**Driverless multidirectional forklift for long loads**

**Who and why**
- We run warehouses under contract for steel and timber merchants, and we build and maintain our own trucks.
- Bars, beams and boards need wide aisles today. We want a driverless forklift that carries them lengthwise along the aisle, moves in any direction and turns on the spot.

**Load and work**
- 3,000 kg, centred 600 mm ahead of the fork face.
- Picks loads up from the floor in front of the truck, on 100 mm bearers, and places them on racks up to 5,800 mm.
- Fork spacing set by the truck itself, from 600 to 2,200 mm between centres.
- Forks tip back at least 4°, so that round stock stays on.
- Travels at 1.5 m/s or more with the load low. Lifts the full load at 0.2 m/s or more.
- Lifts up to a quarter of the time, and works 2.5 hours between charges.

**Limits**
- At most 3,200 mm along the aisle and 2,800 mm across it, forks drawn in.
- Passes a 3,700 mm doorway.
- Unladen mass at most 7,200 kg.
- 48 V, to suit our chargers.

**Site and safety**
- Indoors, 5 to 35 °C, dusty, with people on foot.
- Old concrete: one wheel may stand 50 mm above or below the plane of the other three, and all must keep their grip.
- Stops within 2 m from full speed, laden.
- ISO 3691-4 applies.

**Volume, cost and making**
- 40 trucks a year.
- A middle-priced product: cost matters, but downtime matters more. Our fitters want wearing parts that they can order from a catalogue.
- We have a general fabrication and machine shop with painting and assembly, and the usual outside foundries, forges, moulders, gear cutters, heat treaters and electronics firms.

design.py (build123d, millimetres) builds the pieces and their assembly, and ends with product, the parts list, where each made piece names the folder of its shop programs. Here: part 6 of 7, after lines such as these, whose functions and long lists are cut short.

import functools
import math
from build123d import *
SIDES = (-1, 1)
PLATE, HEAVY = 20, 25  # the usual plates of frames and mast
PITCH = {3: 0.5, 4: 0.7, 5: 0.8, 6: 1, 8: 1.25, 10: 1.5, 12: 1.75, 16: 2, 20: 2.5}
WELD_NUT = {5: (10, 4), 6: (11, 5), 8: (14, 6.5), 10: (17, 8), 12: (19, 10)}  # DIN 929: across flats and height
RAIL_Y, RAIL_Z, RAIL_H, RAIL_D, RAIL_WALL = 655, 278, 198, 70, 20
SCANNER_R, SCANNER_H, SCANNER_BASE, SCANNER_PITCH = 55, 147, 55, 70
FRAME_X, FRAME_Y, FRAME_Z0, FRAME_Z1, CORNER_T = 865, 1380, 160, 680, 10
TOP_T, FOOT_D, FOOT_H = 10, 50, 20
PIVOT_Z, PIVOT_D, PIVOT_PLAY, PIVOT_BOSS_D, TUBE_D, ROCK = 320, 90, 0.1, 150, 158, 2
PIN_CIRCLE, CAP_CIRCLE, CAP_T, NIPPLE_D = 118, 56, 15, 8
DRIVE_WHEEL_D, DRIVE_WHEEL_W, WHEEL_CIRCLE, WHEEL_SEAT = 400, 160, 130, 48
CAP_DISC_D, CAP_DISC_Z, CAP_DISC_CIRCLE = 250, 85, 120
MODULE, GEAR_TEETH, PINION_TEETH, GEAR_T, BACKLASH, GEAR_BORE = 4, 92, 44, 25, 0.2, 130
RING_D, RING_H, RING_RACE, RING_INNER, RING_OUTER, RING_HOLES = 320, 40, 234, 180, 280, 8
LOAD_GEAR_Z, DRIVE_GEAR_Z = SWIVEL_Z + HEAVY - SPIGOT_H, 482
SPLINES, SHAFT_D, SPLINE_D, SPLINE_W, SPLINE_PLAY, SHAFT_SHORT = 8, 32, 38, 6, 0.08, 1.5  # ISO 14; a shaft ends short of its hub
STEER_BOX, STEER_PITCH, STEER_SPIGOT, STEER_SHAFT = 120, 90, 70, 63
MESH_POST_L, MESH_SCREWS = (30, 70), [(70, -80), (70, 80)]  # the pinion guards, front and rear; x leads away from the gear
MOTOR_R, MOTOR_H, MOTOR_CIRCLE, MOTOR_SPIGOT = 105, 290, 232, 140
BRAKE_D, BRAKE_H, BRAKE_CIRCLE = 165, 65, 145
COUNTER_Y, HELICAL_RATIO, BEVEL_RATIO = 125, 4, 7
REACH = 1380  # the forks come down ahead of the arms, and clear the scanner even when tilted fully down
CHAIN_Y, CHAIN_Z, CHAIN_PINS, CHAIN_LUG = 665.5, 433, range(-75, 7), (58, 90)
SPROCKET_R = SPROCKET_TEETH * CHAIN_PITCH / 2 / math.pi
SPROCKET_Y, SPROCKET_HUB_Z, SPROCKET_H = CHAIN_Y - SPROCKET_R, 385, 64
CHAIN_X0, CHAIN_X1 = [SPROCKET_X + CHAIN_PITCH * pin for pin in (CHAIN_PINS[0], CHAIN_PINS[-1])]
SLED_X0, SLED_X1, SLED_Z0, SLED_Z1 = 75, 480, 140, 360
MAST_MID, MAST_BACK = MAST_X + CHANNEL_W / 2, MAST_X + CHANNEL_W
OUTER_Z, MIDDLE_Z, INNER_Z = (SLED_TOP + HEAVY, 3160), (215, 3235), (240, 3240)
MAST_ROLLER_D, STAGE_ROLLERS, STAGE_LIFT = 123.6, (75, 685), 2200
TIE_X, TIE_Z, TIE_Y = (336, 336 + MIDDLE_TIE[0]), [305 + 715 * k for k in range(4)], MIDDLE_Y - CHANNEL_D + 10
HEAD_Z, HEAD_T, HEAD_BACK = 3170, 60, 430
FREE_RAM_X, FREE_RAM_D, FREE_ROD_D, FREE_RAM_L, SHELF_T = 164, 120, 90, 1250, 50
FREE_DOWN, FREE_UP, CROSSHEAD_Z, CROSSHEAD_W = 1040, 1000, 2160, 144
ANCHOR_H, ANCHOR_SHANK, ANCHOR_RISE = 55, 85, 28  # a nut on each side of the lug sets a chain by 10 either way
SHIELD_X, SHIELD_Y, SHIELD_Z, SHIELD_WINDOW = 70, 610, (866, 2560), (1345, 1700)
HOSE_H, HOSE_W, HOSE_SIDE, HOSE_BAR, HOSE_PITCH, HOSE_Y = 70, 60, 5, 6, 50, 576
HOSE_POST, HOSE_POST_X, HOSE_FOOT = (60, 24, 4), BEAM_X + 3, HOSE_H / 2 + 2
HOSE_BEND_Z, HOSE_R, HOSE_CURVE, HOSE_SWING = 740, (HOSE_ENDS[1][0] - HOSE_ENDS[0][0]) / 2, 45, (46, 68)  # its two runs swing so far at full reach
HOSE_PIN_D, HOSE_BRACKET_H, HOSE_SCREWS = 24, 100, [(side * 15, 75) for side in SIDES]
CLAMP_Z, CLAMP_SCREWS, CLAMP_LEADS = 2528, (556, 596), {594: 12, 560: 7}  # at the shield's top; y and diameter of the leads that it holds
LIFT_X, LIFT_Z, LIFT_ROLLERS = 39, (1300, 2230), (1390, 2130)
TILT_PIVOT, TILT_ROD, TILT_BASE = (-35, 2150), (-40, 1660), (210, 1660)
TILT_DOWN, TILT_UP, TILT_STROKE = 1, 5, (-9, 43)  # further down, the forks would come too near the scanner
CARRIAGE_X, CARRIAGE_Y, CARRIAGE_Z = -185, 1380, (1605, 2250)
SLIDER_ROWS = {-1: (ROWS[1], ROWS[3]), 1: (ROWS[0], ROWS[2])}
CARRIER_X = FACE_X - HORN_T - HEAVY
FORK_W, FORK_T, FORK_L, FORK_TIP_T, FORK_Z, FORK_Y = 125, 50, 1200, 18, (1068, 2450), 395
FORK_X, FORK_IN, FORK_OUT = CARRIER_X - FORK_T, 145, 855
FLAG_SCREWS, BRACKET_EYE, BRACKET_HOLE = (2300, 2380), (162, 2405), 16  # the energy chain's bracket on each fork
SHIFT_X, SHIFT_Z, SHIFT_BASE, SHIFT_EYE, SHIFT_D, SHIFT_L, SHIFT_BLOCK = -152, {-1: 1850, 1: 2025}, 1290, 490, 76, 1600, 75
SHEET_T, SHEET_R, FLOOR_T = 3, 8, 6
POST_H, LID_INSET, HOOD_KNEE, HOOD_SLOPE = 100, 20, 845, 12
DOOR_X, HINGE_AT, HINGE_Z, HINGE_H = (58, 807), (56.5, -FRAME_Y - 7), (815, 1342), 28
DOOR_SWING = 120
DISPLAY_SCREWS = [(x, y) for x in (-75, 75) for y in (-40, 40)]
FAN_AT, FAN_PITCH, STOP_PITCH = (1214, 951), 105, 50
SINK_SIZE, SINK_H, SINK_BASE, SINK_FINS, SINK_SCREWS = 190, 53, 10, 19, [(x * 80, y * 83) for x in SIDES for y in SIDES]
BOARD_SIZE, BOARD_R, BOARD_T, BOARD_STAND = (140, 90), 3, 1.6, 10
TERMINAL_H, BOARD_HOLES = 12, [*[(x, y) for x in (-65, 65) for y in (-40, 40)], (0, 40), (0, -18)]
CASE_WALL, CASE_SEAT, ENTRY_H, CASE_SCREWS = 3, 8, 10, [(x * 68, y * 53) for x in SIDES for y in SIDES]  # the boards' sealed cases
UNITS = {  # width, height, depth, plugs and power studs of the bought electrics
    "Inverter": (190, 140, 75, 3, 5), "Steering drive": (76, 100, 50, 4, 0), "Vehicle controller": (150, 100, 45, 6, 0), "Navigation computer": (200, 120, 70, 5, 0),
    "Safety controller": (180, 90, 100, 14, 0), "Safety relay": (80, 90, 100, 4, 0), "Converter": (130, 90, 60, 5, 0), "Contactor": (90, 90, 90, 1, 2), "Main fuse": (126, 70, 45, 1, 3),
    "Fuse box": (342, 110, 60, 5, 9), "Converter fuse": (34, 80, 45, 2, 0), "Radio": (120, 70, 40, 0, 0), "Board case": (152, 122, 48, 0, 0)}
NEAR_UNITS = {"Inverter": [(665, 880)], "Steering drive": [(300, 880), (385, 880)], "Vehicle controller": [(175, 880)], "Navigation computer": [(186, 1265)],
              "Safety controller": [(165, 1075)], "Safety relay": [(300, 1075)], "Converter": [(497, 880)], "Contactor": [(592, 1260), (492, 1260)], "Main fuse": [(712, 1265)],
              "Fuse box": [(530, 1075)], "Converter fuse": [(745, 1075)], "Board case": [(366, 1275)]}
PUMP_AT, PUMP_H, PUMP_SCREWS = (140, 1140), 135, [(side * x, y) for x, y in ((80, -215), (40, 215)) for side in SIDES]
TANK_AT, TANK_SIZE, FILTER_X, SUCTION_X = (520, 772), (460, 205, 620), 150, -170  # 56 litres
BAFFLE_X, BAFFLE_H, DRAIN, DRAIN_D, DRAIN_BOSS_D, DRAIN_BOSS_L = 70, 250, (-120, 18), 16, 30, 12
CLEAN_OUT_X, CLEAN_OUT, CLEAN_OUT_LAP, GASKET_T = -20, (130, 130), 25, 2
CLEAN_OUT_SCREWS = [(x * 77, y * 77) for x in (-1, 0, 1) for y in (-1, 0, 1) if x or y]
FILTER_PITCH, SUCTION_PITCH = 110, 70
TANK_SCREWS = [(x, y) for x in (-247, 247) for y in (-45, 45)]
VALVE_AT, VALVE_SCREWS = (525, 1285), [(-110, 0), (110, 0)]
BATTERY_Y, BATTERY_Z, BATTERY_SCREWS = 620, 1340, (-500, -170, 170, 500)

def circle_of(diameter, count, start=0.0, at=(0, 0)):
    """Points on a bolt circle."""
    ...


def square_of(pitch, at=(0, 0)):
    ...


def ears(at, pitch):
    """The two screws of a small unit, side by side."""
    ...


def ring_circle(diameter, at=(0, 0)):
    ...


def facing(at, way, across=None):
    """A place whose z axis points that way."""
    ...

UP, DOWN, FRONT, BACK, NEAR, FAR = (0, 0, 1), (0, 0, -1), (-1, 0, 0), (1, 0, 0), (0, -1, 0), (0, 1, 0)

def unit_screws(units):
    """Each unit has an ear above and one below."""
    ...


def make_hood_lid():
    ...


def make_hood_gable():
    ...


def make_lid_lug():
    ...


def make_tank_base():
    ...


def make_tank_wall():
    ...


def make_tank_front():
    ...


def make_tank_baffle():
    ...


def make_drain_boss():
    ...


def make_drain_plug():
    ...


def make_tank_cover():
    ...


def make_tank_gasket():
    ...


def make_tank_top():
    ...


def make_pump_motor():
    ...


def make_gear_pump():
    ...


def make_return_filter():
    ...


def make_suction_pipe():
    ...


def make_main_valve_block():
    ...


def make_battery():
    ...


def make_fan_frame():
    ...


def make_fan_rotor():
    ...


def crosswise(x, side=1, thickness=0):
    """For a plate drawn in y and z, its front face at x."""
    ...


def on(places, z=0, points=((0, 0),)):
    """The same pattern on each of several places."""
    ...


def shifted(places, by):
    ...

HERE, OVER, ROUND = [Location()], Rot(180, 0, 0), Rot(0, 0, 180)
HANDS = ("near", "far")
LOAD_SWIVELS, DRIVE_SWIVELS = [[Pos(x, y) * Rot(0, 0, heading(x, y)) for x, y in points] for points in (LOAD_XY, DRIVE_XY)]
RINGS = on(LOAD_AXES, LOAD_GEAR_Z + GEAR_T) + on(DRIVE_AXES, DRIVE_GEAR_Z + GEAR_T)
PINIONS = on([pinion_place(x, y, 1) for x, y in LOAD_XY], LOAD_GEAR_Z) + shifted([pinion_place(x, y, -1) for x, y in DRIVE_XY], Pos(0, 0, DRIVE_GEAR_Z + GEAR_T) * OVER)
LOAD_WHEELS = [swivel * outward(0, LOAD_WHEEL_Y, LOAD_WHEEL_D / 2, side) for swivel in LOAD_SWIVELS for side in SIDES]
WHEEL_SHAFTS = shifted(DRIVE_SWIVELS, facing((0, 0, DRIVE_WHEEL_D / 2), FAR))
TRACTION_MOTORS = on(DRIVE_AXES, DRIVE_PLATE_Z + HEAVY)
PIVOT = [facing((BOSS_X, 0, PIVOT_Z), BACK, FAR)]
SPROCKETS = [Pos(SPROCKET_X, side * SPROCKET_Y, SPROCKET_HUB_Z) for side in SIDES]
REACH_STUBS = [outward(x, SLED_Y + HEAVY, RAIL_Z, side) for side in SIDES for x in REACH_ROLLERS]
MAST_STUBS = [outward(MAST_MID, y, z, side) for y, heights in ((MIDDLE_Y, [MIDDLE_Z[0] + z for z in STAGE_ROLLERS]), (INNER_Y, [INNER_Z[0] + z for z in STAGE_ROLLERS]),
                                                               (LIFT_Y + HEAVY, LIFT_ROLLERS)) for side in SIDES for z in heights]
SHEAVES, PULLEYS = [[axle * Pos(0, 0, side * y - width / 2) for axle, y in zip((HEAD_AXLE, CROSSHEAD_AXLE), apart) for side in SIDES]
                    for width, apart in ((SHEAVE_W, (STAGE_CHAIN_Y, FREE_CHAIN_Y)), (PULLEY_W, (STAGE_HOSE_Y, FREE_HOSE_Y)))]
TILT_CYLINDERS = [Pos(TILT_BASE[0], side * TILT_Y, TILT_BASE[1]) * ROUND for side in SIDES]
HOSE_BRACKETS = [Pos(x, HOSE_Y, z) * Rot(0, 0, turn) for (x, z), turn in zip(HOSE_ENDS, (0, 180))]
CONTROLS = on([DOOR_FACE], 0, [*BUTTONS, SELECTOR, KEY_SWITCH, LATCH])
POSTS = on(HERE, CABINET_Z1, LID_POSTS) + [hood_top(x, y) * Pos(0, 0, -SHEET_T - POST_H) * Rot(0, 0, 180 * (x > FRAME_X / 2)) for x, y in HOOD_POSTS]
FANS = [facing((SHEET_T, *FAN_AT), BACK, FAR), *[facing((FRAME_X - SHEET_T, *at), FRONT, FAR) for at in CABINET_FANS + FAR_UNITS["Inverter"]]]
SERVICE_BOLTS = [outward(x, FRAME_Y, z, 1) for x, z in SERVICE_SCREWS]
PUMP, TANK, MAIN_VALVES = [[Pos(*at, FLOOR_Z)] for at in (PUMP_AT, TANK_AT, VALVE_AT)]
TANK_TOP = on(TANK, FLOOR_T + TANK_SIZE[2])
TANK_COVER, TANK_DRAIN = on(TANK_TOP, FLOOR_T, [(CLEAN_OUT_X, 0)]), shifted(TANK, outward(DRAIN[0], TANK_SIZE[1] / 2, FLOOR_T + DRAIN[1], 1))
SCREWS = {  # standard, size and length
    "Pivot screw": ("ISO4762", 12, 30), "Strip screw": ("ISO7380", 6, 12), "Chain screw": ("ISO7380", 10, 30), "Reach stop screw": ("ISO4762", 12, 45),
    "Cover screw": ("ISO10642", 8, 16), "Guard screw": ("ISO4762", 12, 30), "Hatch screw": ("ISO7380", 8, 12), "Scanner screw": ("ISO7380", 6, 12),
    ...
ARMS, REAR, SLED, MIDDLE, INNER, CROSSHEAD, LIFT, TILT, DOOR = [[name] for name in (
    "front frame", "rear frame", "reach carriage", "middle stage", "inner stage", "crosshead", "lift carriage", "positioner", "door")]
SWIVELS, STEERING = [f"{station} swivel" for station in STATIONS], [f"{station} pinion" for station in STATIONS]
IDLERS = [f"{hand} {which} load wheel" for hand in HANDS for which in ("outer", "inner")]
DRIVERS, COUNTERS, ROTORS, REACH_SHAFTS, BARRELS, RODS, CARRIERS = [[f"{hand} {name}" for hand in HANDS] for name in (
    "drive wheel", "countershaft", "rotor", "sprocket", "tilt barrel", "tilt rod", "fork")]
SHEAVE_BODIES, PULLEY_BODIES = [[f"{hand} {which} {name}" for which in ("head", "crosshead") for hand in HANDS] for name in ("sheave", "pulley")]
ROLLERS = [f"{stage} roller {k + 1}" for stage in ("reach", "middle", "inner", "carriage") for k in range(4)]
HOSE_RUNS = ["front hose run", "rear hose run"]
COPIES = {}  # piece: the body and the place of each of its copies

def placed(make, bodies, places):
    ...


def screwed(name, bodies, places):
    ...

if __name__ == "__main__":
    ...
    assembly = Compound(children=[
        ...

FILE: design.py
        *screwed("Service screw", REAR, on(SERVICE_BOLTS, SHEET_T)),  # Service screw
        *placed(make_lid_lug, REAR, on(POSTS[4:], -FLOOR_T)),  # Lid lug
        *placed(make_hood_lid, REAR, HERE),  # Hood lid
        *placed(make_hood_gable, REAR, [crosswise(0), crosswise(FRAME_X - SHEET_T)]),  # Hood gable
        *placed(make_fan_frame, REAR, FANS),  # Fan frame
        *placed(make_fan_rotor, REAR, FANS),  # Fan rotor
        *screwed("Fan screw", REAR, on(shifted(FANS, OVER), SHEET_T, square_of(FAN_PITCH))),  # Fan screw
        *placed(make_pump_motor, REAR, PUMP),  # Pump motor
        *placed(make_gear_pump, REAR, PUMP),  # Gear pump
        *placed(make_main_valve_block, REAR, MAIN_VALVES),  # Main valve block
        *screwed("Pump screw", REAR, on(PUMP, 14, PUMP_SCREWS) + on(MAIN_VALVES, 14, VALVE_SCREWS)),  # Pump screw
        *placed(make_tank_base, REAR, TANK),  # Tank base
        *placed(make_tank_wall, REAR, on(TANK, FLOOR_T)),  # Tank wall
        *placed(make_tank_front, REAR, on(TANK, FLOOR_T)),  # Tank front
        *placed(make_tank_baffle, REAR, shifted(on(TANK, FLOOR_T), crosswise(BAFFLE_X))),  # Tank baffle
        *placed(make_drain_boss, REAR, TANK_DRAIN),  # Drain boss
        *placed(make_drain_plug, REAR, on(TANK_DRAIN, DRAIN_BOSS_L)),  # Drain plug
        *placed(make_tank_top, REAR, TANK_TOP),  # Tank top
        *placed(make_tank_gasket, REAR, TANK_COVER),  # Tank gasket
        *placed(make_tank_cover, REAR, on(TANK_COVER, 0.8 * GASKET_T)),  # Tank cover
        *screwed("Tank cover screw", REAR, on(TANK_COVER, 0.8 * GASKET_T + FLOOR_T, CLEAN_OUT_SCREWS)),  # Tank cover screw
        *screwed("Tank screw", REAR, on(TANK, FLOOR_T, TANK_SCREWS)),  # Tank screw
        *placed(make_return_filter, REAR, on(TANK_TOP, FLOOR_T, [(FILTER_X, 0)])),  # Return filter
        *placed(make_suction_pipe, REAR, on(TANK_TOP, FLOOR_T, [(SUCTION_X, 0)])),  # Suction pipe
        *screwed("Filter screw", REAR, on(TANK_TOP, FLOOR_T + 6, ears((FILTER_X, 0), FILTER_PITCH) + ears((SUCTION_X, 0), SUCTION_PITCH))),  # Filter screw
        *placed(make_battery, REAR, HERE),  # Battery
        *screwed("Battery screw", REAR, [Pos(FRAME_X - PLATE / 2, y, FRAME_Z1 + 10) for y in BATTERY_SCREWS]),  # Battery screw
    ])

    # ------------------------------------------------------------ the product

    def every(*names):
        return [f"{name}-{k + 1}" for name in names for k in range(len(COPIES[name]))]

    def share(k, of, *names):
        """Of each piece's copies, the share number k."""
        return [copy for name in names for copies in [every(name)] for copy in copies[k * len(copies) // of:(k + 1) * len(copies) // of]]

    def place_of(copy):
        name, number = copy.rsplit("-", 1)
        return COPIES[name][int(number) - 1][1]

    def xyz(vector):
        return [round(v, 6) for v in vector]

    def way_of(place):
        return xyz(Plane(place).z_dir)

    def listed(what):
        return every(*what.split(", ")) if isinstance(what, str) else what

    def joined(kind, what, to):
        """The copies of two pieces pair up in order."""
        a, b = listed(what), listed(to)
        count = max(len(a), len(b))
        return [[a[k * len(a) // count], b[k * len(b) // count], kind] for k in range(count)]

    def welded(what, *others):
        return [join for to in others for join in joined("weld", what, to)]

    def put(what, way=None, travel=150):
        """way: where it comes from, or a list of moves from its place outward."""
        return [{"put": listed(what), **({"path": way} if isinstance(way, list) and isinstance(way[0], list) else {"from": xyz(way), "travel": travel} if way else {})}]

    def fit(what, travel=100, sense=1):
        """Each copy comes in along its own axis."""
        ways = {}
        for copy in listed(what):
            ways.setdefault(tuple(sense * v + 0 for v in way_of(place_of(copy))), []).append(copy)
        return [step for way, copies in ways.items() for step in put(copies, way, travel)]

    def sideways(names, travel=150, sense=1):
        """The near and the far copies come in from their own sides."""
        return [step for k, s in enumerate(SIDES) for step in put(share(k, 2, *names.split(", ")), (0, sense * s, 0), travel)]

    def group(name, way, travel, *steps):
        return [{"group": name, "steps": [step for some in steps for step in some]}, *put(["@" + name], way, travel)]

    def thread(size, depth, way, *mouths, male=False, pitch=None):
        return [{"male": male, "d": size, "pitch": pitch or PITCH[size], "from": xyz(at), "to": xyz(Vector(at) + Vector(way) * depth)} for at in mouths]

    def at_z(z, points):
        return [(x, y, z) for x, y in points]

    def made(material, finish, names):
        return {name: {"folder": name.lower().replace(" ", "_"), "material": material, "finish": finish} for name in names.split(", ")}

    def bought(text, *parts, **more):
        """parts: piece, finish, grams and, if it has any, threads."""
        return {name: {"bought": text, "finish": finish, "grams": grams, **more, **({"threads": sum(threads, [])} if threads else {})} for name, finish, grams, *threads in parts}

    S235, S355, DC01, C45, ALLOY = "mild steel S235", "structural steel S355", "steel DC01", "steel C45", "alloy steel 42CrMo4"
    GREY, BLACK, DARK, ZINC, BRIGHT = "#c3c7cc paint", "#1b1b1e paint", "#4a4e50 paint", "zinc steel", "steel"
    PLASTIC, YELLOW = "#161618 plastic", "#f2c000 plastic"

    pieces = {
        **made(S355, GREY, "Cross beam, Beam flange, Pivot boss, Reach rail, Arm web, Arm floor, Chain wall, Tension lug, Arm bulkhead, Near ring plate, Far ring plate, Steering plate, Cover seat, Deck cover, Rail end plate, Hose post, "
               "Rear wall, Beam wall, Bay floor, Wheel house wall, Bay wall, Near drive plate, Far drive plate, Corner top, Side bumper, Rear bumper, Pivot tube"),
        **made(S235, GREY, "Near arm skin, Far arm skin, Near corner wall, Far corner wall, Scanner guard, Wheel guard, Cable duct, Scanner floor, Scanner fender, Scanner roof, "
               "Scanner skirt, Scanner front cover, Scanner cover, Scanner shelf, Hatch"),
        **made(S355, DARK, "Swivel flange, Swivel blade, Wheel disc"), **made(DC01, DARK, "Pinion guard"),
        **made(S355, BLACK, "Reach stop, Sled base, Sled side, Reach flag, Sled cheek, Sled gusset, Sled back, Reach motor plate, Roller stub, Reach roller stub, Mast foot, Outer channel, Ram guide, Middle channel, Middle tie, "
               "Middle tie leg, Middle brace, Outer tie, Outer tie leg, Outer brace, Top brace, Hose rack, Chain arm, "
               "Mast strap, Anchor bar, Stage stop, Head rib, Middle head, Sheave hanger, Inner channel, Inner tie, Top tie, Ram shelf, Ram collar, Anchor lug, Lamp bracket, Roller plate, Upper yoke, Lower yoke, Tilt ear, Cylinder lug, "
               "Centre plate, End upright, Tilt rib, Slide channel, Slide lip, Lashing eye, Face bar, Horn, Near carrier, Far carrier"),
        **made(S235, BLACK, "Flag shim, Stage flag, Hose shield, Chain trough, Sensor arm, Sensor cradle, Tray spacer, Chain tray, Chain bracket, Cabinet floor, Chafe plate, Roof angle, Panel boss, Inverter boss, "
               "Near sprocket cover, Far sprocket cover, Cable bridge, Hood floor, Lid lug, Tank base, Tank wall, Tank front, Tank baffle, Drain boss, Tank top, Tank cover"),
        **made(DC01, BLACK, "Cabinet side, Cabinet front, Cabinet back, Cabinet roof, Cabinet lid, Door, Display pocket, Pocket cheek, Hood side, Hood shell, Service cover, Hood lid, Hood gable"),
        **made(S355, ZINC, "Pivot cap, End washer, Bearing spacer, Short sleeve, Long sleeve"), **made(DC01, ZINC, "Mast shim"),
        **made(C45, "blackened steel", "Steering gear, Steering pinion, Chain sheave, Slider"),
        **made(ALLOY, BRIGHT, "Pivot pin, Wheel axle, Head shaft, Crosshead pin, Tilt pin"),
        **made("wear steel 450 HB", "blackened steel", "Wear strip"), **made("wear steel 450 HB", BRIGHT, "Running strip"),
        **made("phosphor bronze", "bronze", "Slide pad"),
        **bought("flanged bronze bush 90 x 110 x 80, flange 120 x 10", ("Pivot bush", "bronze", 2360), material="phosphor bronze"),
        **made("acetal (POM)", "#ddd8bd plastic", "Hose pulley"),
        **made("rubber NBR", "black rubber", "Reach buffer, Tank gasket"),
        **made("aluminium 5052-H32", "aluminium", "Control panel, Inverter panel"),
        **made("FR4", "green", "Output board"),
        **{name: {"bought": f"{kind} M{size}x{length}, " + ("10.9, " if size >= 12 else "") + ("thread lock" if size > 4 else "nylon locking patch"), "finish": ZINC}  # thread lock also seals the tank's threads
           for name, (kind, size, length) in SCREWS.items() if kind != "DIN7991"},
        **{name: {"bought": f"countersunk socket screw DIN 7991 M{size} x {length}, 10.9, thread lock", "finish": ZINC, "threads": thread(size, length - 7, DOWN, (0, 0, -7), male=True)}
           for name, (kind, size, length) in SCREWS.items() if kind == "DIN7991"},
        "Guard washer": {"bought": "ISO7089 M12"}, "Lamp nut": {"bought": "ISO4032 M8, thread lock"}, "Anchor nut": {"bought": "ISO4032 M20"},
        **{name: part for name, size, finish, grams in (("Guard nut", 12, GREY, 15), ("Floor nut", 10, BLACK, 10), ("Roof nut", 6, BLACK, 3), ("Hood nut", 8, BLACK, 6), ("Chafe nut", 6, BLACK, 3), ("Skirt nut", 5, GREY, 2))
           for part in bought(f"hexagon weld nut DIN 929 M{size}", (name, finish, grams, thread(size, WELD_NUT[size][1] + 0.12 * size, DOWN, (0, 0, WELD_NUT[size][1]))), material=S235).values()},
        **bought("straight cone grease nipple M8 x 1", ("Grease nipple", ZINC, 4.4, thread(NIPPLE_D, 5.5, DOWN, (0, 0, 0), male=True, pitch=1))),
        **bought("shim ring DIN 988 60 x 75 x 2", ("Roller shim", BRIGHT, 25)), **bought("slotted spring pin ISO 8752 6 x 20", ("Pad pin", "blackened spring steel", 2.7), material="spring steel"),
        **bought("screw plug DIN 908 M16 x 1.5, with captive seal", ("Drain plug", ZINC, 25, thread(DRAIN_D, DRAIN_BOSS_L, DOWN, (0, 0, 0), male=True, pitch=1.5))),
        **bought("forged fork arm ISO 2330, 125 x 50 x 1200, 2,000 kg at 600 mm, with a bolt-on shank", ("Fork", BLACK, 116000,
                 thread(6, 14, DOWN, *[(FORK_T / 2, z, FORK_W) for z in FLAG_SCREWS]), thread(12, 28, NEAR, (FORK_T / 2, FORK_Z[1], FORK_W / 2))), material=ALLOY),
        **bought("sealed four-point slewing ring 320 x 110 x 40", ("Slewing inner ring", "blackened steel", 7600),
                 ("Slewing outer ring", "blackened steel", 10400, thread(16, RING_H - 3, DOWN, *at_z(RING_H, ring_circle(RING_OUTER))))),
        **bought("steering servo gear motor 48 V 1 kW, bevel-planetary 140:1, with brake and safe absolute encoder", ("Steering motor", PLASTIC, 14500, thread(10, 20, DOWN, *at_z(0, square_of(STEER_PITCH)))),
                 ("Steering shaft", BRIGHT, 2000, thread(12, 28, DOWN, (0, 0, STEER_SHAFT + GEAR_T - SHAFT_SHORT)))),
        **bought("Hall angle sensor M20 x 1.5, 24 V, CAN", ("Angle sensor", "stainless steel", 140, thread(20, HEAVY, UP, (0, 0, 0), male=True, pitch=1.5))),
        **bought("screw-in magnet M10 for angle sensors", ("Angle magnet", "stainless steel", 55, thread(10, 12, DOWN, (0, 0, 0), male=True))),
        **bought("ball bearing 6210-2RS, 50 x 90 x 20", ("Bearing inner ring", BRIGHT, 230), ("Bearing outer ring", BRIGHT, 240)),
        **bought("load wheel 343 x 90, polyurethane on cast iron", ("Load wheel centre", DARK, 19000, thread(5, 12, DOWN, *at_z(CAP_DISC_Z, circle_of(CAP_DISC_CIRCLE, 3)))), ("Load wheel tyre", "#b4601c plastic", 2500)),
        **bought("drive wheel 400 x 160, polyurethane on cast iron", ("Drive wheel centre", DARK, 29000), ("Drive wheel tyre", "#3a2014 plastic", 5200)),

        **bought("helical-bevel wheel gearbox 28:1, 2,000 N m, in oil, with a flexible input coupling", ("Gearbox housing", DARK, 48000, thread(16, 25, DOWN, *at_z(DRIVE_GEAR_Z, ring_circle(RING_INNER)))), ("Gearbox input", BRIGHT, 1400),
                 ("Gearbox countershaft", BRIGHT, 6000), ("Gearbox wheel shaft", BRIGHT, 10000, thread(16, 18, UP, *at_z(50, circle_of(WHEEL_CIRCLE, 6))))),
        **bought("induction traction motor 48 V 4.5 kW, 15 N m, with safe encoder", ("Traction stator", "aluminium", 27000, thread(8, 20, DOWN, *at_z(MOTOR_H, circle_of(BRAKE_CIRCLE, 3)))), ("Traction rotor", BRIGHT, 15000)),
        **bought("spring-closed motor brake 60 N m, 24 V 50 W", ("Brake body", ZINC, 7200), ("Brake disc", BRIGHT, 700)),
        **bought("duplex roller chain ISO 606 12B-2, 81 links, with end anchors", ("Reach chain", "blackened steel", 4700, thread(10, 55, FRONT, (CHAIN_X1 + CHAIN_LUG[1], 0, 0)))),
        **bought("duplex sprocket 12B-2, 30 teeth, hub splined 8 x 32 x 38", ("Reach sprocket", "blackened steel", 5600)),
        **bought("orbital oil motor 400 cm3, 900 N m, flange SAE A, with a spring-closed brake that its oil pressure opens", ("Reach motor", BLACK, 14500), ("Reach shaft", BRIGHT, 2000, thread(12, 28, DOWN, (0, 0, SPROCKET_HUB_Z - SLED_Z1 + PLATE + SPROCKET_H - SHAFT_SHORT)))),
        **bought("combined mast bearing 60 x 149.6 x 40, with side-thrust roller", ("Reach roller hub", BRIGHT, 1050), ("Reach roller", BRIGHT, 3500)),
        **bought("combined mast bearing 60 x 123.6 x 40, with side-thrust roller", ("Mast roller hub", BRIGHT, 1050), ("Mast roller", BRIGHT, 1750)),
        **bought("hydraulic plunger cylinder 65 x 2200, 250 bar, with hose-burst valve", ("Side ram barrel", BLACK, 27000, thread(16, 30, UP, (0, 0, 0))),
                 ("Side ram plunger", "chrome", 50000, thread(16, 30, DOWN, (0, 0, HEAD_Z - OUTER_Z[0])))),
        **bought("hydraulic plunger cylinder 90 x 1020, 250 bar, with crosshead, chain keeper, hose-burst valve and CAN stroke encoder", ("Free ram barrel", BLACK, 45000, thread(16, 30, UP, (0, 0, 0))), ("Free ram plunger", "chrome", 48000)),
        **bought("hydraulic cylinder 63 / 35 x 52, 250 bar, with load-holding valve", ("Tilt barrel", BLACK, 5000), ("Tilt rod", "chrome", 3200)),
        **bought("hydraulic cylinder 56 / 35 x 1000, 250 bar, with two feet", ("Shift barrel", BLACK, 21500),
                 ("Shift rod", "chrome", 10000, thread(20, 35, BACK, (CARRIER_X + HEAVY - SHIFT_X, 0, SHIFT_BASE + SHIFT_EYE)))),
        **bought("wrapped composite bush 40 x 44 x 40", ("Sheave liner", "bronze", 80)), **bought("wrapped composite bush 40 x 44 x 30", ("Tilt liner", "bronze", 60)),
        **bought("shaft circlip DIN 471 40 x 1.75, groove 37.5 x 1.85", ("Circlip", "blackened spring steel", 6), material="spring steel"),
        **bought("anchor bolt M20 for leaf chain BL 834, 129 kN", ("Chain anchor", ZINC, 560, thread(20, ANCHOR_SHANK, DOWN, (0, 0, 0), male=True))),
        **bought("twin cable clamp, polypropylene, with two inserts M5", ("Cable clamp", PLASTIC, 60, thread(5, 12, BACK, *[(SHIELD_X + SHEET_T, y, CLAMP_Z) for y in CLAMP_SCREWS]))),
        **bought("energy chain 30 x 38, least radius 55, with its fixed bracket", ("Energy chain", PLASTIC, 1100)), **bought("end bracket for energy chains 30 x 38", ("Energy chain end", PLASTIC, 35)),
        **bought("energy chain 70 x 60, least radius 125, 2,100 long, with dividers and two end brackets", ("Hose chain front run", PLASTIC, 1500), ("Hose chain rear run", PLASTIC, 650),
                 ("Hose chain bracket", PLASTIC, 140, thread(6, HOSE_FOOT - HOSE_H / 2 + HOSE_BAR, BACK, *[(-HOSE_FOOT, y, z) for y, z in HOSE_SCREWS]))),
        **bought("safety laser scanner 24 V 7 W, 275 degrees, PL d", ("Scanner housing", YELLOW, 700, thread(6, 12, UP, *at_z(0, ears((0, 0), SCANNER_PITCH)))), ("Scanner window", PLASTIC, 450)),
        **bought("draw-wire encoder 2.5 m, 24 V, CAN", ("Height encoder", PLASTIC, 1800)), **bought("draw-wire encoder 2 m, 24 V, CAN", ("Fork encoder", PLASTIC, 400)),
        **bought("absolute draw-wire encoder 2 m, 24 V, CAN", ("Reach encoder", PLASTIC, 400)), **bought("inductive proximity switch 24 V, range 20", ("Reach switch", PLASTIC, 70)),
        **bought("sensor junction box 24 V, eight ports", ("Junction box", PLASTIC, 220)),
        **bought("inductive safety switch 24 V, PL d, two tested outputs, range 12", ("Safe switch", YELLOW, 45)),
        **bought("screw-in inclination sensor M12, 24 V, CAN", ("Fork sensor", "stainless steel", 35, thread(12, 20, DOWN, (0, 0, 0), male=True))),
        **bought("laser distance sensor 24 V 2 W", ("Load sensor", "#2a7fc0 plastic", 130)),
        **bought("valve block, three 4/3 solenoid valves 24 V 20 W, CAN, port reliefs 115 bar for the forks", ("Carriage valve block", ZINC, 5500)),
        **bought("valve block, five proportional valves 24 V 20 W, relief 190 bar, load pressure sensor, emergency lowering screw", ("Main valve block", ZINC, 12000)),
        **bought("hydraulic power unit: induction motor 48 V 16 kW with gear pump 22 cm3", ("Pump motor", "aluminium", 68000), ("Gear pump", BLACK, 6500)),
        **bought("tank-top return filter 10 micron, with return pipe, filler, breather, dipstick and gasket", ("Return filter", "aluminium", 1700)),
        **bought("flanged suction pipe 35 x 600, with gasket", ("Suction pipe", ZINC, 1750)),
        **bought("lithium-ion traction battery 48 V 560 Ah, with management system, its own main switch, thermistors, CAN, key input and a connector with pilot contacts", ("Battery", BLACK, 520000)),
        **bought("motor inverter 48 V 450 A, CAN, with safe torque off", ("Inverter", "aluminium", 2800)), **bought("servo drive 48 V 60 A, CAN, with brake output and safe torque off", ("Steering drive", "aluminium", 550)),
        **bought("finned aluminium heat sink 190 x 190 x 53, 0.1 K/W under a 120 mm fan, drilled and tapped", ("Heat sink", "aluminium", 2000, thread(5, SINK_BASE - 1, UP, *at_z(0, SINK_SCREWS))), material="aluminium 6063-T6"),
        **bought("sealed electronics case IP66, 152 x 122 x 48, with threaded inserts", ("Board case", "#b9bcbe plastic", 205, thread(3, CASE_SEAT - 1, DOWN, *at_z(CASE_SEAT, BOARD_HOLES)),
                 thread(4, 12, DOWN, *at_z(UNITS["Board case"][2], CASE_SCREWS))), material="PA6-GF30 V0"),
        **bought("case lid IP66, 152 x 122, with gasket and seven split cable entries", ("Case lid", "#b9bcbe plastic", 85), material="PA6-GF30 V0"),
        **bought("blind plug 10 for cable entries", ("Blind plug", "black rubber", 1), material="rubber EPDM"),
        **bought("vehicle controller 24 V 10 W", ("Vehicle controller", PLASTIC, 700)), **bought("fanless navigation computer 24 V 45 W", ("Navigation computer", "aluminium", 1900)),
        **bought("safety controller 24 V 8 W, PL e, with speed monitor and Ethernet gateway", ("Safety controller", YELLOW, 800)),
        **bought("safety relay 24 V, two channels, six forcibly guided contacts of 8 A", ("Safety relay", YELLOW, 450)), **bought("DC converter 48 V to 24 V, 600 W, fused outputs", ("Converter", "aluminium", 1100)),
        **bought("main contactor 48 V 800 A, coil 24 V, with mirror contact and precharge resistor", ("Contactor", PLASTIC, 1800)), **bought("fuse 80 V 800 A in its holder", ("Main fuse", PLASTIC, 500)),
        **bought("fuse box 80 V with minus bar and covered studs: 400 A, 2 x 160 A, 4 x 50 A", ("Fuse box", PLASTIC, 2600)), **bought("fuse 80 V 20 A in its holder", ("Converter fuse", PLASTIC, 120)),
        **bought("radio client 24 V 6 W, two aerials", ("Radio", PLASTIC, 450)),
        **bought("blue LED spot lamp 24 V 6 W", ("Spot lamp", PLASTIC, 420, thread(8, 18, DOWN, (0, 0, 0), male=True)), ("Spot lens", "#1a2a66 plastic", 60)),
        **bought("LED marker lamp 24 V 0.5 W, in a push-in rubber grommet 20", ("Marker lamp", "#5a1218 plastic", 12), material="rubber EPDM"),
        **{name: part for sizes, name, grams in (("12 x 3, bore 5", "Lamp grommet", 1), ("16 x 3, bore 9", "Bracket grommet", 2), ("80 x 6, bore 72", "Floor grommet", 14), ("96 x 3, bore 88", "Duct grommet", 13),
                                                 ("36 x 4, bore 30", "Tie grommet", 4))
           for part in bought("cable grommet " + sizes, (name, "black rubber", grams), material="rubber EPDM").values()},
        **bought("touch panel 7 inch, 24 V 8 W", ("Touch panel", PLASTIC, 520, thread(4, 10, UP, *at_z(0, DISPLAY_SCREWS))), ("Touch screen", "#a9c4e6 plastic", 70)),
        **bought("truck display with eight keys, 24 V 5 W", ("Truck display", PLASTIC, 560, thread(4, 10, UP, *at_z(0, DISPLAY_SCREWS))), ("Truck screen", "#c9cfe0 plastic", 55)),
        **{name: part for text, name in (("push button 22 mm, 24 V", "Push button"), ("selector switch 22 mm, 24 V", "Selector"), ("key switch 22 mm, 24 V", "Key switch"))
           for part in bought(text, (name, PLASTIC, 45, thread(22, 14, DOWN, (0, 0, 0), male=True, pitch=1.5))).values()},
        **bought("panel nut M22 x 1.5", ("Panel nut", PLASTIC, 3, thread(22, 5, UP, (0, 0, 0), pitch=1.5))),
        **bought("emergency stop button in a flat box, 2 NC", ("Stop box", YELLOW, 110, thread(4, 10, UP, *at_z(0, ears((0, 0), STOP_PITCH)))), ("Stop head", "#c81e1e plastic", 30)),
        **bought("cabinet fan 120 mm, 24 V 6 W", ("Fan frame", PLASTIC, 110, thread(4, 25, UP, *at_z(0, square_of(FAN_PITCH)))), ("Fan rotor", PLASTIC, 60)),
        **bought("weld-on strap hinge with a stop", ("Hinge leaf", BLACK, 46), ("Hinge strap", BLACK, 170), material=S235),
        **bought("quarter-turn latch with handle, cam and spring detent", ("Latch housing", PLASTIC, 60, thread(22, 12, DOWN, (0, 0, 0), male=True, pitch=1.5)),
                 ("Latch spindle", PLASTIC, 70, thread(5, 14, UP, (0, 0, -15.9))), ("Latch cam", ZINC, 65)),
        **bought("rubber buffer mount 50 x 20 M10", ("Rubber mount", "black rubber", 110, thread(10, 10, DOWN, (0, 0, 0), male=True), thread(10, 12, DOWN, (0, 0, FOOT_H)))),
        **{name: part for name, length in zip(("Lid post", "Front guard post", "Rear guard post"), (POST_H, *MESH_POST_L)) for part in bought(
            f"male-female hexagon standoff M6 x {length}", (name, ZINC, round(0.66 * length), thread(6, 9, DOWN, (0, 0, 0), male=True), thread(6, 15, DOWN, (0, 0, length)))).values()},
        **bought("male-female hexagon standoff M3 x 10", ("Board post", "brass", 2, thread(3, 6, DOWN, (0, 0, 0), male=True), thread(3, 7.5, DOWN, (0, 0, BOARD_STAND)))),
    }

    bodies = {}
    for name, copies in COPIES.items():
        for copy, (body, _) in zip(every(name), copies):
            bodies.setdefault(body, []).append(copy)

    SKINS, CORNERS, CARRIER_PLATES = "Near arm skin, Far arm skin", "Near corner wall, Far corner wall", "Near carrier, Far carrier"
    RING_PLATES, DRIVE_PLATES = "Near ring plate, Far ring plate", "Near drive plate, Far drive plate"
    joins = [  # welds are MAG fillets; each weldment is painted before anything is pressed or screwed into it
        *welded("Cross beam", "Beam flange", "Hose post", "Pivot boss", "Reach rail", "Arm web", "Arm floor", "Chain wall", SKINS), *welded("Reach rail", "Arm web", "Arm floor", "Chain wall"),
        *welded("Arm web", "Arm floor", "Arm bulkhead", "Steering plate"), *welded("Arm floor", "Arm bulkhead"), *welded("Chain wall", RING_PLATES, "Tension lug"),
        *welded(SKINS, "Arm web", "Arm floor", "Chain wall", "Arm bulkhead", RING_PLATES, "Steering plate", "Cover seat"), *welded("Cover seat", every("Arm bulkhead")[::2]),
        *welded("Guard nut", SKINS), *welded("Skirt nut", "Scanner skirt"), *welded("Roof nut", "Cabinet roof"), *welded("Floor nut", "Hood floor"), *welded("Hood nut", "Hood shell"), *welded("Chafe nut", "Cabinet side"),
        *welded("Scanner guard", "Cable duct", "Scanner floor"), *welded("Scanner roof", "Scanner guard", "Scanner skirt"), *welded("Scanner shelf", "Far corner wall"), *welded(share(0, 2, "Scanner shelf"), "Rear wall"),
        *welded("Rail end plate", "Reach rail", SKINS), *welded("Running strip", "Reach rail"), *joined("glue", "Reach buffer", "Reach stop"), *joined("press", "Marker lamp", f"{SKINS}, {CORNERS}"), *joined("snap", "Lamp grommet", "Cabinet lid, Hood lid"),
        *joined("snap", "Bracket grommet", "Chain bracket"), *joined("snap", "Floor grommet", "Cabinet floor, Hood floor"), *joined("snap", "Duct grommet", "Cabinet side, Hood side"),
        *joined("press", "Cable bridge", every("Duct grommet")[::2]),
        *welded("Pivot tube", "Rear wall", "Beam wall"), *welded("Bay floor", "Rear wall", "Beam wall"), *welded("Wheel house wall", "Rear wall", "Beam wall", DRIVE_PLATES),
        *welded("Bay wall", "Rear wall", "Beam wall", DRIVE_PLATES, "Corner top"), *welded(CORNERS, "Rear wall", "Wheel house wall", "Bay wall", DRIVE_PLATES, "Corner top", "Side bumper"),
        *welded("Rear wall", DRIVE_PLATES, "Corner top", "Rear bumper"), *joined("press", "Pivot bush", "Pivot tube"),
        *welded("Swivel blade", "Swivel flange"), *joined("press", "Wheel axle", "Swivel blade"), *joined("press", "Bearing outer ring", "Load wheel centre"),
        *welded("Sled base", "Sled side", "Sled cheek", "Sled gusset", "Sled back"), *welded("Sled gusset", "Sled side", "Sled cheek"), *welded("Sled back", "Sled cheek"), *welded("Reach flag", ["Sled side-2"]),
        *welded("Reach motor plate", "Sled side", every("Sled gusset")[::2]), *welded("Reach roller stub", "Sled side"), *welded("Roller stub", "Middle channel, Inner channel, Roller plate"),
        *joined("press", "Reach roller hub, Mast roller hub", "Reach roller stub, Roller stub"),
        *welded("Outer channel", "Mast foot", "Ram guide"), *welded("Mast strap", "Outer channel"), *[join for copy in every("Inner tie") for join in welded([copy], "Inner channel")],
        *welded("Outer tie leg", "Outer tie", 2 * every("Outer channel")), *welded("Middle tie leg", "Middle tie", len(TIE_Z) * every("Middle channel")), *joined("snap", "Tie grommet", "Outer tie"),
        *welded("Outer brace", "Outer tie"), *welded("Hose rack", ["Outer tie-2"], "Outer brace"), *welded("Top brace", ["Outer tie-2"], "Mast strap"), *welded("Middle brace", every("Middle tie")[:-1], every("Middle tie")[1:]),
        *welded(["Chain trough-1"], "Stage flag"), *welded("Chain arm", ["Roller plate-1"]), *joined("press", "Blind plug", ["Case lid-1"]),
        *welded(["Chain trough-2"], every("Outer tie leg")[::2], "Mast strap", "Sensor arm"), *welded("Lamp bracket", ["Outer channel-2"]), *welded("Middle head", "Middle channel", "Sheave hanger", "Head rib"),
        *welded("Stage stop", "Middle channel, Inner channel"), *welded("Anchor bar", "Mast strap"), *welded("Top tie", "Inner channel"),
        *welded("Ram shelf, Ram collar", "Inner tie"), *welded("Ram shelf", "Inner channel"), *welded("Anchor lug", ["Inner tie-1", "Inner tie-2", "Lower yoke-1"]),
        *joined("snap", "Circlip", "Head shaft, Crosshead pin, Tilt pin"), *joined("glue", "Touch screen, Truck screen", "Touch panel, Truck display"),
        *joined("press", "Sheave liner", "Chain sheave"), *joined("press", "Tilt liner", "Tilt ear"), *joined("press", "Pad pin", "Slider"), *joined("press", "Pad pin", "Slide pad"),
        *welded("Roller plate", "Upper yoke", "Lower yoke"), *welded("Tilt ear", "Upper yoke"), *welded("Cylinder lug", "Lower yoke"),
        *welded("Centre plate", "Tilt rib", "Slide channel"), *welded(every("Slide channel")[::2], every("Slide channel")[1::2]), *welded("Slide channel", "Slide lip", ["End upright-1"], ["End upright-2"]), *welded("Horn", "Face bar", CARRIER_PLATES),
        *welded("Lashing eye", ["Slide channel-2"]),
        *welded("Cabinet floor", "Cabinet side", "Cabinet front", "Cabinet back"), *welded("Panel boss", "Cabinet side"), *welded("Inverter boss", "Hood shell"),
        *welded("Hinge leaf", "Cabinet front"), *welded("Door", "Hinge strap", "Display pocket", "Pocket cheek"), *welded("Pocket cheek", "Display pocket"),
        *welded("Hood floor", "Hood side", "Hood shell"), *welded("Lid lug", "Hood shell"), *welded("Hood gable", "Hood lid"),
        *welded("Tank wall, Tank front", "Tank base", "Tank top", "Tank baffle"), *welded("Tank front", "Tank wall", "Drain boss"), *welded("Tank baffle", "Tank base"),
    ]

    def hinge(name, parent, place, **more):
        """About the z axis of a place; the body that it moves has the joint's name."""
        return {"name": name, "type": "hinge", "on": parent, "moves": name, "at": xyz(place.position), "axis": way_of(place), **more}

    def slide(name, parent, body, at, axis, low, high):
        return {"name": name, "type": "slide", "on": parent, "moves": body, "at": xyz(at), "axis": xyz(axis), "range": [low, high]}

    def hinges(names, parents, places):
        return [hinge(name, parents[k * len(parents) // len(names)], place) for k, (name, place) in enumerate(zip(names, places))]

    TILT_AXLE = facing((TILT_PIVOT[0], 0, TILT_PIVOT[1]), FAR)
    joints = [
        hinge("rear frame", "front frame", PIVOT[0], range=[-ROCK, ROCK], holds_by="load"),  # it follows an uneven floor
        *hinges(SWIVELS, ARMS + REAR, RINGS), *hinges(STEERING, ARMS + REAR, [Pos(p.position) for p in PINIONS]), *hinges(IDLERS, SWIVELS[:2], LOAD_WHEELS),
        *hinges(DRIVERS, SWIVELS[2:], WHEEL_SHAFTS), *hinges(COUNTERS, SWIVELS[2:], on(DRIVE_SWIVELS, 420, [(0, COUNTER_Y)])), *hinges(ROTORS, REAR, TRACTION_MOTORS),
        slide("reach", "front frame", "reach carriage", (0, 0, RAIL_Z), FRONT, 0, REACH), *hinges(REACH_SHAFTS, SLED, SPROCKETS),
        *hinges(HOSE_RUNS, SLED + ARMS, shifted(HOSE_BRACKETS, facing((0, 0, 0), NEAR))),
        slide("mast lift", "reach carriage", "middle stage", (MAST_MID, 0, 600), UP, 0, STAGE_LIFT),
        slide("inner stage", "middle stage", "inner stage", (MAST_MID, 0, 600), UP, 0, STAGE_LIFT),
        slide("crosshead", "inner stage", "crosshead", (FREE_RAM_X, 0, 1500), UP, -FREE_DOWN / 2, FREE_UP / 2),
        slide("free lift", "inner stage", "lift carriage", (MAST_MID, 0, sum(LIFT_ROLLERS) / 2), UP, -FREE_DOWN, FREE_UP),
        *hinges(ROLLERS, SLED + MIDDLE + INNER + LIFT, REACH_STUBS + MAST_STUBS), *hinges(SHEAVE_BODIES, MIDDLE + CROSSHEAD, SHEAVES), *hinges(PULLEY_BODIES, MIDDLE + CROSSHEAD, PULLEYS),
        {**hinge("positioner", "lift carriage", TILT_AXLE, range=[-TILT_DOWN, TILT_UP]), "name": "tilt"},
        *hinges(BARRELS, LIFT, [facing(p.position, FAR) for p in TILT_CYLINDERS]),
        *[slide(name, barrel, name, place.position, FRONT, *TILT_STROKE) for name, barrel, place in zip(RODS, BARRELS, TILT_CYLINDERS)],
        *[slide(name, "positioner", name, (CARRIAGE_X, s * FORK_Y, SLIDER_ROWS[s][0]), (0, s, 0), -FORK_IN, FORK_OUT) for name, s in zip(CARRIERS, SIDES)],
        hinge("door", "rear frame", facing((*HINGE_AT, HINGE_Z[0]), DOWN), range=[0, DOOR_SWING], after={"latch": -90}, holds_by="hand"),
        hinge("latch", "door", CONTROLS[-1], range=[-90, 0], holds_by=["Latch spindle-1", "Latch housing-1"]),
    ]

    def ends(joint, low, high, *between):
        return [{"joint": joint, "at": at, "between": list(between)} for at in (low, high)]

    stops = [
        {"joint": "reach", "at": 0, "between": ["Sled cheek-1", "Rubber mount-9"]}, {"joint": "reach", "at": REACH, "between": ["Reach roller-1", "Reach buffer-1"]},
        {"joint": "rear frame", "at": ROCK, "between": ["Near corner wall-1", "Near arm skin-1"]}, {"joint": "rear frame", "at": -ROCK, "between": ["Far corner wall-1", "Far arm skin-1"]},
        *ends("mast lift", 0, STAGE_LIFT, "Side ram plunger-1", "Side ram barrel-1"), *ends("crosshead", -FREE_DOWN / 2, FREE_UP / 2, "Free ram plunger-1", "Free ram barrel-1"),
        *[stop for k in (0, 1) for stop in ends(RODS[k], *TILT_STROKE, *share(k, 2, "Tilt rod", "Tilt barrel")) + ends(CARRIERS[k], -FORK_IN, FORK_OUT, *share(k, 2, "Shift rod", "Shift barrel"))],
        {"joint": "door", "at": DOOR_SWING, "between": ["Door-1", "Hinge leaf-1"]},
    ]

    couples = [
        *[{"follows": STEERING[k], "drive": SWIVELS[k], "ratio": -GEAR_TEETH / PINION_TEETH, "between": share(k, 4, "Steering pinion", "Steering gear")} for k in range(4)],
        *[{"follows": COUNTERS[k], "drive": DRIVERS[k], "ratio": BEVEL_RATIO, "between": share(k, 2, "Gearbox countershaft", "Gearbox wheel shaft"), "unit": True} for k in (0, 1)],
        *[{"follows": ROTORS[k], "drive": COUNTERS[k], "ratio": -HELICAL_RATIO, "between": share(k, 2, "Gearbox input", "Gearbox countershaft"), "unit": True} for k in (0, 1)],
        *[{"follows": REACH_SHAFTS[k], "drive": "reach", "ratio": -s * math.degrees(1 / SPROCKET_R), "between": share(k, 2, "Reach sprocket", "Reach chain")} for k, s in enumerate(SIDES)],
        {"follows": "inner stage", "drive": "mast lift", "ratio": 1, "cable": True},  # two leaf chains
        {"follows": "crosshead", "drive": "free lift", "ratio": 0.5, "cable": True},  # the ram lifts the crosshead, and two leaf chains the carriage twice as far
        *[{"follows": run, "drive": "reach", "ratio": swing / REACH, "cable": True} for run, swing in zip(HOSE_RUNS, HOSE_SWING)],  # each run swings as one
    ]

    drives = [
        *[{"joint": SWIVELS[k], "by": share(k, 4, "Steering motor", "Steering shaft"), "rated": 800, "peak": 1600, "speed": 45, "brake": True} for k in range(4)],
        *[{"joint": DRIVERS[k], "by": share(k, 2, "Traction stator", "Traction rotor"), "rated": 410, "peak": 900, "speed": 570, "brake": True, "with": SWIVELS[2 + k]} for k in (0, 1)],
        # Reach, mast lift and tilt have two motors or cylinders each: "by" names the near one, and the ratings are those of the pair
        # The reach motors have brakes; closed valves hold the cylinders. The rams are rated at 190 bar less a tenth for friction and flow
        {"joint": "reach", "by": ["Reach motor-1", "Reach shaft-1"], "rated": 15000, "peak": 20000, "speed": 150, "brake": True},
        {"joint": "mast lift", "by": ["Side ram barrel-1", "Side ram plunger-1"], "rated": 113000, "peak": 126000, "speed": 120, "brake": True},
        {"joint": "free lift", "by": ["Free ram barrel-1", "Free ram plunger-1"], "rated": 54000, "peak": 60000, "speed": 270, "brake": True},
        {"joint": "tilt", "by": ["Tilt barrel-1", "Tilt rod-1"], "rated": 40000, "peak": 58000, "speed": 2, "brake": True},
        *[{"joint": CARRIERS[k], "by": share(k, 2, "Shift barrel", "Shift rod"), "rated": 15000, "peak": 28000, "speed": 100, "brake": True} for k in (0, 1)],
    ]

    def load_wheel(k):
        wheel, (inner, outer) = way_of(LOAD_WHEELS[k]), [share(2 * k + n, 8, "Bearing inner ring", "Bearing outer ring") for n in (0, 1)]
        return group(IDLERS[k], wheel, 120, put(share(k, 4, "Load wheel centre", "Load wheel tyre")), put(inner, -Vector(wheel), 40), fit(share(k, 4, "Bearing spacer")), fit(outer)) + [
            step for copies in (share(6 + k, 10, "End washer"), share(6 + k, 10, "End screw"), share(k, 4, "Wheel disc"), share(k, 4, "Disc screw")) for step in fit(copies)]

    def slewing_ring(k):
        return put(share(k, 4, "Steering gear"), UP) + put(share(k, 4, "Slewing inner ring", "Slewing outer ring"), UP) + fit(share(k, 4, "Inner ring screw"))

    def steering_drive(k, way):
        return put(share(k, 4, "Steering motor", "Steering shaft"), way, 400) + [
            step for copies in (share(k, 4, "Steering motor screw"), share(k, 4, "Steering pinion"), share(k, 10, "End washer"), share(k, 10, "End screw")) for step in fit(copies, 400)]

    def pinion_guard(k, path):
        return fit(every("Front guard post", "Rear guard post")[2 * k:2 * k + 2], 30) + put(share(k, 4, "Pinion guard"), path) + fit(share(k, 4, "Pinion guard screw"))

    def rollers(k):
        """Those of the reach carriage, the middle stage, the inner stage or the lift carriage."""
        return fit(share(k - 1, 3, "Roller stub") if k else "Reach roller stub") + fit(share(k, 4, "Roller shim")) + fit(share(k - 1, 3, "Mast roller hub", "Mast roller") if k else "Reach roller hub, Reach roller")

    def lugs(k, way):
        return put(share(k - 1, 3, "Anchor lug"), way, 300)

    def anchors(k):
        return fit(share(k, 8, "Anchor nut"), 40) + fit(share(k, 4, "Chain anchor")) + fit(share(4 + k, 8, "Anchor nut"), 40)

    def sheave_set(k):
        return group(SHEAVE_BODIES[k], (DOWN, DOWN, NEAR, FAR)[k], 200, put(share(k, 4, "Chain sheave")), fit(share(k, 4, "Sheave liner"), 50, -1))

    def scanner(k, way):
        return put(share(k, 4, "Scanner housing", "Scanner window"), way, 300) + fit(share(k // 2, 2, "Shelf screw" if k % 2 else "Scanner screw"), 40)

    def profile(k):
        """Its lips are welded on from outside, before it is paired."""
        return group(f"profile {k + 1}", FRONT, 150, put(share(k, 4, "Slide channel")), put(share(k, 4, "Slide lip"), FRONT))

    def slider(k):
        pads = [step for copy in share(k, 4, "Slide pad") for step in put([copy], -Plane(place_of(copy)).y_dir, 30)]
        return group(f"slider {k + 1}", BACK, 150, put(share(k, 4, "Slider")), fit(share(k, 4, "Pad pin"), 30), pads, fit(every("Grease nipple")[1 + 2 * k:3 + 2 * k], 20))

    def lamp(k):
        return fit(share(k, 3, "Spot lamp", "Spot lens")) + fit(share(k, 3, "Lamp nut"), 20)

    def panel(k, way):
        on_it = [copy for name in UNITS if name in NEAR_UNITS for copy in (every(name)[len(NEAR_UNITS[name]):] if k else every(name)[:len(NEAR_UNITS[name])])]
        screws, near = every("Unit screw"), len(unit_screws(NEAR_UNITS))
        return group(f"{HANDS[k]} panel", way, 900, put(every("Control panel", "Inverter panel")[k:k + 1]), fit("Heat sink") + fit("Heat sink screw") if k else [],
                     fit(on_it), fit(screws[near:] if k else screws[:near]), *[fit(share(k, 2, name)) for name in ("Board post", "Output board", "Board screw", "Case lid", "Case screw")],
                     [] if k else fit("Blind plug", 20)) + fit(share(k, 2, "Panel screw"))

    mast = group("mast", UP, 700, put("Mast foot"), put("Outer channel", UP), put("Ram guide", BACK), put("Outer tie leg", BACK), put("Outer tie", BACK), put("Outer brace", BACK), put("Hose rack", FRONT), put("Mast strap", BACK), put("Top brace", BACK),
                 put("Anchor bar", UP, 200), put(["Chain trough-2"], NEAR), put("Sensor arm", NEAR), put("Lamp bracket", FAR), fit("Tie grommet", 10), anchors(0), put("Side ram barrel, Side ram plunger", UP, 3100), fit("Ram foot screw"),
                 group("middle stage", UP, 3100, put("Middle head"), put("Head rib", UP), put("Middle channel", DOWN), put(every("Stage stop")[:2], UP), put("Middle tie leg", BACK), put("Middle tie", BACK), put("Middle brace", BACK),
                       put("Sheave hanger", DOWN), rollers(1), sheave_set(0), sheave_set(1), put("Short sleeve", DOWN), put(every("Hose pulley")[:2], DOWN), put("Long sleeve", DOWN), put("Head shaft", NEAR, 600), fit(every("Circlip")[:2], 20), fit(every("Set screw")[:2]),
                       group("inner stage", DOWN, 3100, put("Top tie"), put("Inner channel", FRONT), put(every("Stage stop")[2:], UP), put("Inner tie", BACK), put("Ram shelf", DOWN), put("Ram collar", FRONT, 250),
                             lugs(1, BACK), lugs(2, FRONT), rollers(2), anchors(1), anchors(2),
                             group("free ram", UP, 3100, put("Free ram barrel, Free ram plunger"), sheave_set(2), sheave_set(3), put(["Hose pulley-3"], NEAR), put(["Hose pulley-4"], FAR), put("Crosshead pin", NEAR, 400), fit(every("Circlip")[2:4], 20)),
                             fit("Free ram screw"),
                             group("lift carriage", DOWN, 2100, put("Lower yoke"), sideways("Roller plate"), put("Upper yoke", FRONT), put("Tilt ear", FRONT), put("Chain arm", FRONT), put("Cylinder lug", BACK, 250), lugs(3, BACK),
                                   rollers(3), anchors(3), fit("Tilt liner", 60, -1), put("Tilt barrel, Tilt rod", BACK, 400), fit(every("Tilt pin")[:2], 200), fit(every("Circlip")[4:8], 20), fit(every("Set screw")[2:4])))),
                 fit("Ram head screw"))

    order = [
        *put("Cross beam"), *put("Beam flange", BACK), *put("Hose post", UP), *put("Pivot boss", BACK), *put("Reach rail", FRONT), *sideways("Running strip", sense=-1), *put("Arm web", FRONT), *put("Arm floor", DOWN), *put("Chain wall", UP), *sideways("Tension lug", sense=-1), *put("Arm bulkhead", UP, 400),
        *put("Steering plate", UP, 250), *put(RING_PLATES, UP), *put("Cover seat", UP), *put(SKINS, UP, 400), *put("Rail end plate", FRONT), *fit("Guard nut", 30),
        *sideways("Wear strip", sense=-1), *fit("Strip screw"), *sideways("Reach chain", sense=-1), *fit("Chain screw"), *[step for k, s in enumerate(SIDES) for step in put(share(k, 2, "Tension screw"), [[75, 0, 0], [0, -s * 100, 0]])],
        *fit("Reach switch"), *fit("Switch screw"), *fit(["Safe switch-2"]), *fit(share(1, 2, "Safe switch screw")),
        *fit(every("Rubber mount")[8:]), *fit(["Wire screw-2"]),
        *group("rear frame", BACK, 700, put("Beam wall"), put("Pivot tube", BACK, 400), put("Rear wall", BACK), put("Bay floor", UP, 350), sideways("Wheel house wall", 700), put("Bay wall", UP, 250),
               put(DRIVE_PLATES, UP, 250), put("Near corner wall", NEAR, 800), put("Far corner wall", FAR, 800), put("Corner top", UP), sideways("Side bumper"), put("Rear bumper", BACK),
               put("Scanner shelf", FAR, 200), fit("Pivot bush", 100, -1), fit(["Grease nipple-1"])),
        *put("Pivot pin", FRONT, 450), *put("Pivot cap", BACK), *fit("Pivot screw"),
        *[step for k in (0, 1) for step in group(SWIVELS[k], DOWN, 500, put(share(k, 2, "Swivel flange")), put(share(k, 2, "Swivel blade"), DOWN), fit(share(k, 2, "Wheel axle"), 200),
                                                 load_wheel(2 * k), load_wheel(2 * k + 1), fit(share(k, 2, "Angle magnet")), slewing_ring(k))
          + pinion_guard(k, [[70, 0, 0], [0, 0, 200]]) + steering_drive(k, DOWN)],
        *[step for k in (0, 1) for step in steering_drive(2 + k, UP) + group(
            SWIVELS[2 + k], DOWN, 500, put(share(k, 2, "Gearbox housing", "Gearbox input", "Gearbox countershaft", "Gearbox wheel shaft")),
            fit(share(k, 2, "Drive wheel centre", "Drive wheel tyre"), 300), fit(share(k, 2, "Wheel bolt"), 200), slewing_ring(2 + k)) + pinion_guard(2 + k, [[0, 0, -14], [-130, 0, 0], [0, 0, -400]])],
        *fit("Outer ring screw", 200), *fit("Angle sensor"), *fit("Traction stator, Traction rotor", 300), *fit("Traction motor screw", 350), *fit("Brake body, Brake disc"), *fit("Brake screw"),
        *group("reach carriage", FRONT, 2100, put("Sled base"), sideways("Sled side"), put("Sled cheek", UP, 300), put("Sled gusset", UP, 600), put("Sled back", UP, 600), put("Reach motor plate", UP), put("Reach flag", UP), rollers(0),
               mast, put("Mast shim", FRONT, 200), fit("Mast bolt"), fit("Junction box, Reach encoder", 60), fit("Junction screw", 50), fit(["Safe switch-1"]), fit(share(0, 2, "Safe switch screw")),
               put("Near sprocket cover", NEAR), put("Far sprocket cover", FAR), fit("Sprocket cover screw")),
        *[step for k, s in enumerate(SIDES) for step in group(REACH_SHAFTS[k], [[0, -s * 20, 0], [-70, -s * 210, 0]], 0, put(share(k, 2, "Reach motor", "Reach shaft")), fit(share(k, 2, "Reach sprocket")),
                                                              fit(share(4 + k, 10, "End washer")), fit(share(4 + k, 10, "End screw")))],
        *fit("Reach motor screw", 250), *[step for k in (0, 1) for step in group(f"{HANDS[k]} reach stop", FRONT, 100, put(share(k, 2, "Reach stop")), put(share(k, 2, "Reach buffer"), BACK))], *fit("Reach stop screw"),
        *put(["Energy chain-2"], UP, 1900), *fit(share(1, 4, "Energy chain screw")), *put("Flag shim", FRONT),
        *group("inner trough", NEAR, 300, put(["Chain trough-1"]), put("Stage flag", FAR), put(["Energy chain-1"], FRONT), put(["Energy chain end-2"], BACK), fit(share(0, 4, "Energy chain screw") + share(3, 4, "Energy chain screw"))),
        *fit("Flag screw"), *put(["Energy chain end-1"], FRONT), *fit(share(2, 4, "Energy chain screw")), *put("Hose shield", FRONT), *fit("Shield screw", 60),
        *put(["Hose chain bracket-2", "Hose chain rear run-1"], UP, 2600), *put(["Hose chain bracket-1", "Hose chain front run-1"], [[170, 0, 0], [0, 0, 2700]]), *fit("Hose chain screw"),
        *put("Cable clamp", UP, 80), *fit("Clamp screw"), *fit("Tie screw"), *fit("Height encoder"), *fit(["Wire screw-1"]),
        *fit(share(0, 4, "Sensor screw")), *lamp(2), *put("Sensor cradle", NEAR), *fit("Cradle screw", 200), *scanner(2, NEAR),
        *fit("Carriage valve block"), *fit("Carriage valve screw"), *fit("Load sensor"), *fit(share(1, 4, "Sensor screw")),
        *group("positioner", FRONT, 300, put("Centre plate"), put("Tilt rib", BACK), *[profile(k) for k in range(4)], put("End upright", BACK), put("Lashing eye", BACK),
               fit("Fork encoder"), fit(every("Sensor screw")[4:]), fit("Tray spacer"), put("Chain tray", UP), fit("Tray screw"), put("Shift barrel, Shift rod", FRONT), fit("Cylinder screw"), fit("Cylinder foot screw"),
               *[group(CARRIERS[k], (0, s, 0), 2000, put(every("Near carrier", "Far carrier")[k:k + 1]), put(share(k, 2, "Horn"), BACK), put(share(k, 2, "Face bar"), BACK),
                       slider(2 * k), slider(2 * k + 1), fit(share(k, 2, "Slider screw"))) for k, s in enumerate(SIDES)], fit("Rod screw")),
        *fit(every("Tilt pin")[2:], 200), *fit(every("Circlip")[8:], 20), *fit(every("Set screw")[4:]), *put("Fork", FRONT), *fit("Fork screw"), *fit("Fork sensor"), *fit("Chain bracket"), *fit("Bracket screw"), *fit("Bracket grommet", 10),
        *fit(every("Rubber mount")[:8]),
        *group("cabinet", UP, 400, put("Cabinet floor"), put("Cabinet side", FAR), fit("Chafe nut", 20), put("Cabinet front", FRONT), put("Cabinet back", BACK), fit("Panel boss")),
        *group("hood", UP, 400, put("Hood floor"), fit("Floor nut", 20), put("Hood side", NEAR), put("Hood shell", FAR, 800), fit("Hood nut", 20), fit("Inverter boss"), put("Lid lug", UP)),
        *put("Chafe plate", FRONT, 40), *fit("Chafe screw"), *fit("Mount screw"), *fit("Floor grommet", 15), *fit("Duct grommet", 10), *put("Cable bridge", NEAR, 2100),
        *fit("Fan frame, Fan rotor"), *fit("Fan screw"), *panel(0, [[0, -40, 0], [0, 0, 700]]), *panel(1, [[-150, 0, 0], [0, 0, 700]]),
        # The hinges are welded to the bare door and cabinet, and painted with them, before the door is fitted out
        *group("door", NEAR, 200, put("Door"), put("Display pocket", FAR), put("Pocket cheek", FAR), put("Hinge leaf, Hinge strap", NEAR), put("Touch panel, Touch screen, Truck display, Truck screen", NEAR),
               fit("Display screw"), fit("Push button, Selector, Key switch"), fit("Latch housing, Latch spindle"), fit("Panel nut"), fit(share(0, 2, "Stop box", "Stop head")), fit(share(0, 2, "Stop screw"))),
        *put("Latch cam", FAR), *fit("Cam screw"), *put("Roof angle", UP, 60), *fit(share(0, 2, "Roof screw")),
        *group("cabinet roof", UP, 150, put("Cabinet roof"), fit("Roof nut", 20)), *fit(share(1, 2, "Roof screw")), *fit("Radio"), *fit("Radio screw"), *fit(share(0, 2, "Lid post")),
        *group("cabinet lid", UP, 200, put("Cabinet lid"), lamp(0)), *fit(share(0, 2, "Lid screw")),
        *fit(share(1, 2, "Stop box", "Stop head")), *fit(share(1, 2, "Stop screw")),
        *put("Pump motor, Gear pump", [[60, 0, 0], [0, 0, 900]]), *fit("Main valve block", 900), *fit("Pump screw"),
        *group("tank", [[0, 20, 0], [0, 0, 900]], 0, put("Tank base"), put("Tank wall", UP), put("Tank baffle", FAR), put("Tank front", UP, 650), fit("Drain boss"), put("Tank top", UP), fit("Drain plug"),
               fit("Tank gasket"), fit("Tank cover"), fit("Tank cover screw"), fit("Return filter", 500), fit("Suction pipe", 650), fit("Filter screw")),
        *fit("Tank screw"), *put("Service cover", FAR), *fit("Service screw"), *fit(share(1, 2, "Lid post")), *group("hood lid", UP, 200, put("Hood lid"), put(["Hood gable-1"], FRONT), put(["Hood gable-2"], BACK), lamp(1)), *fit(share(1, 2, "Lid screw")),
        *put("Battery", UP, 1200), *fit("Battery screw"),
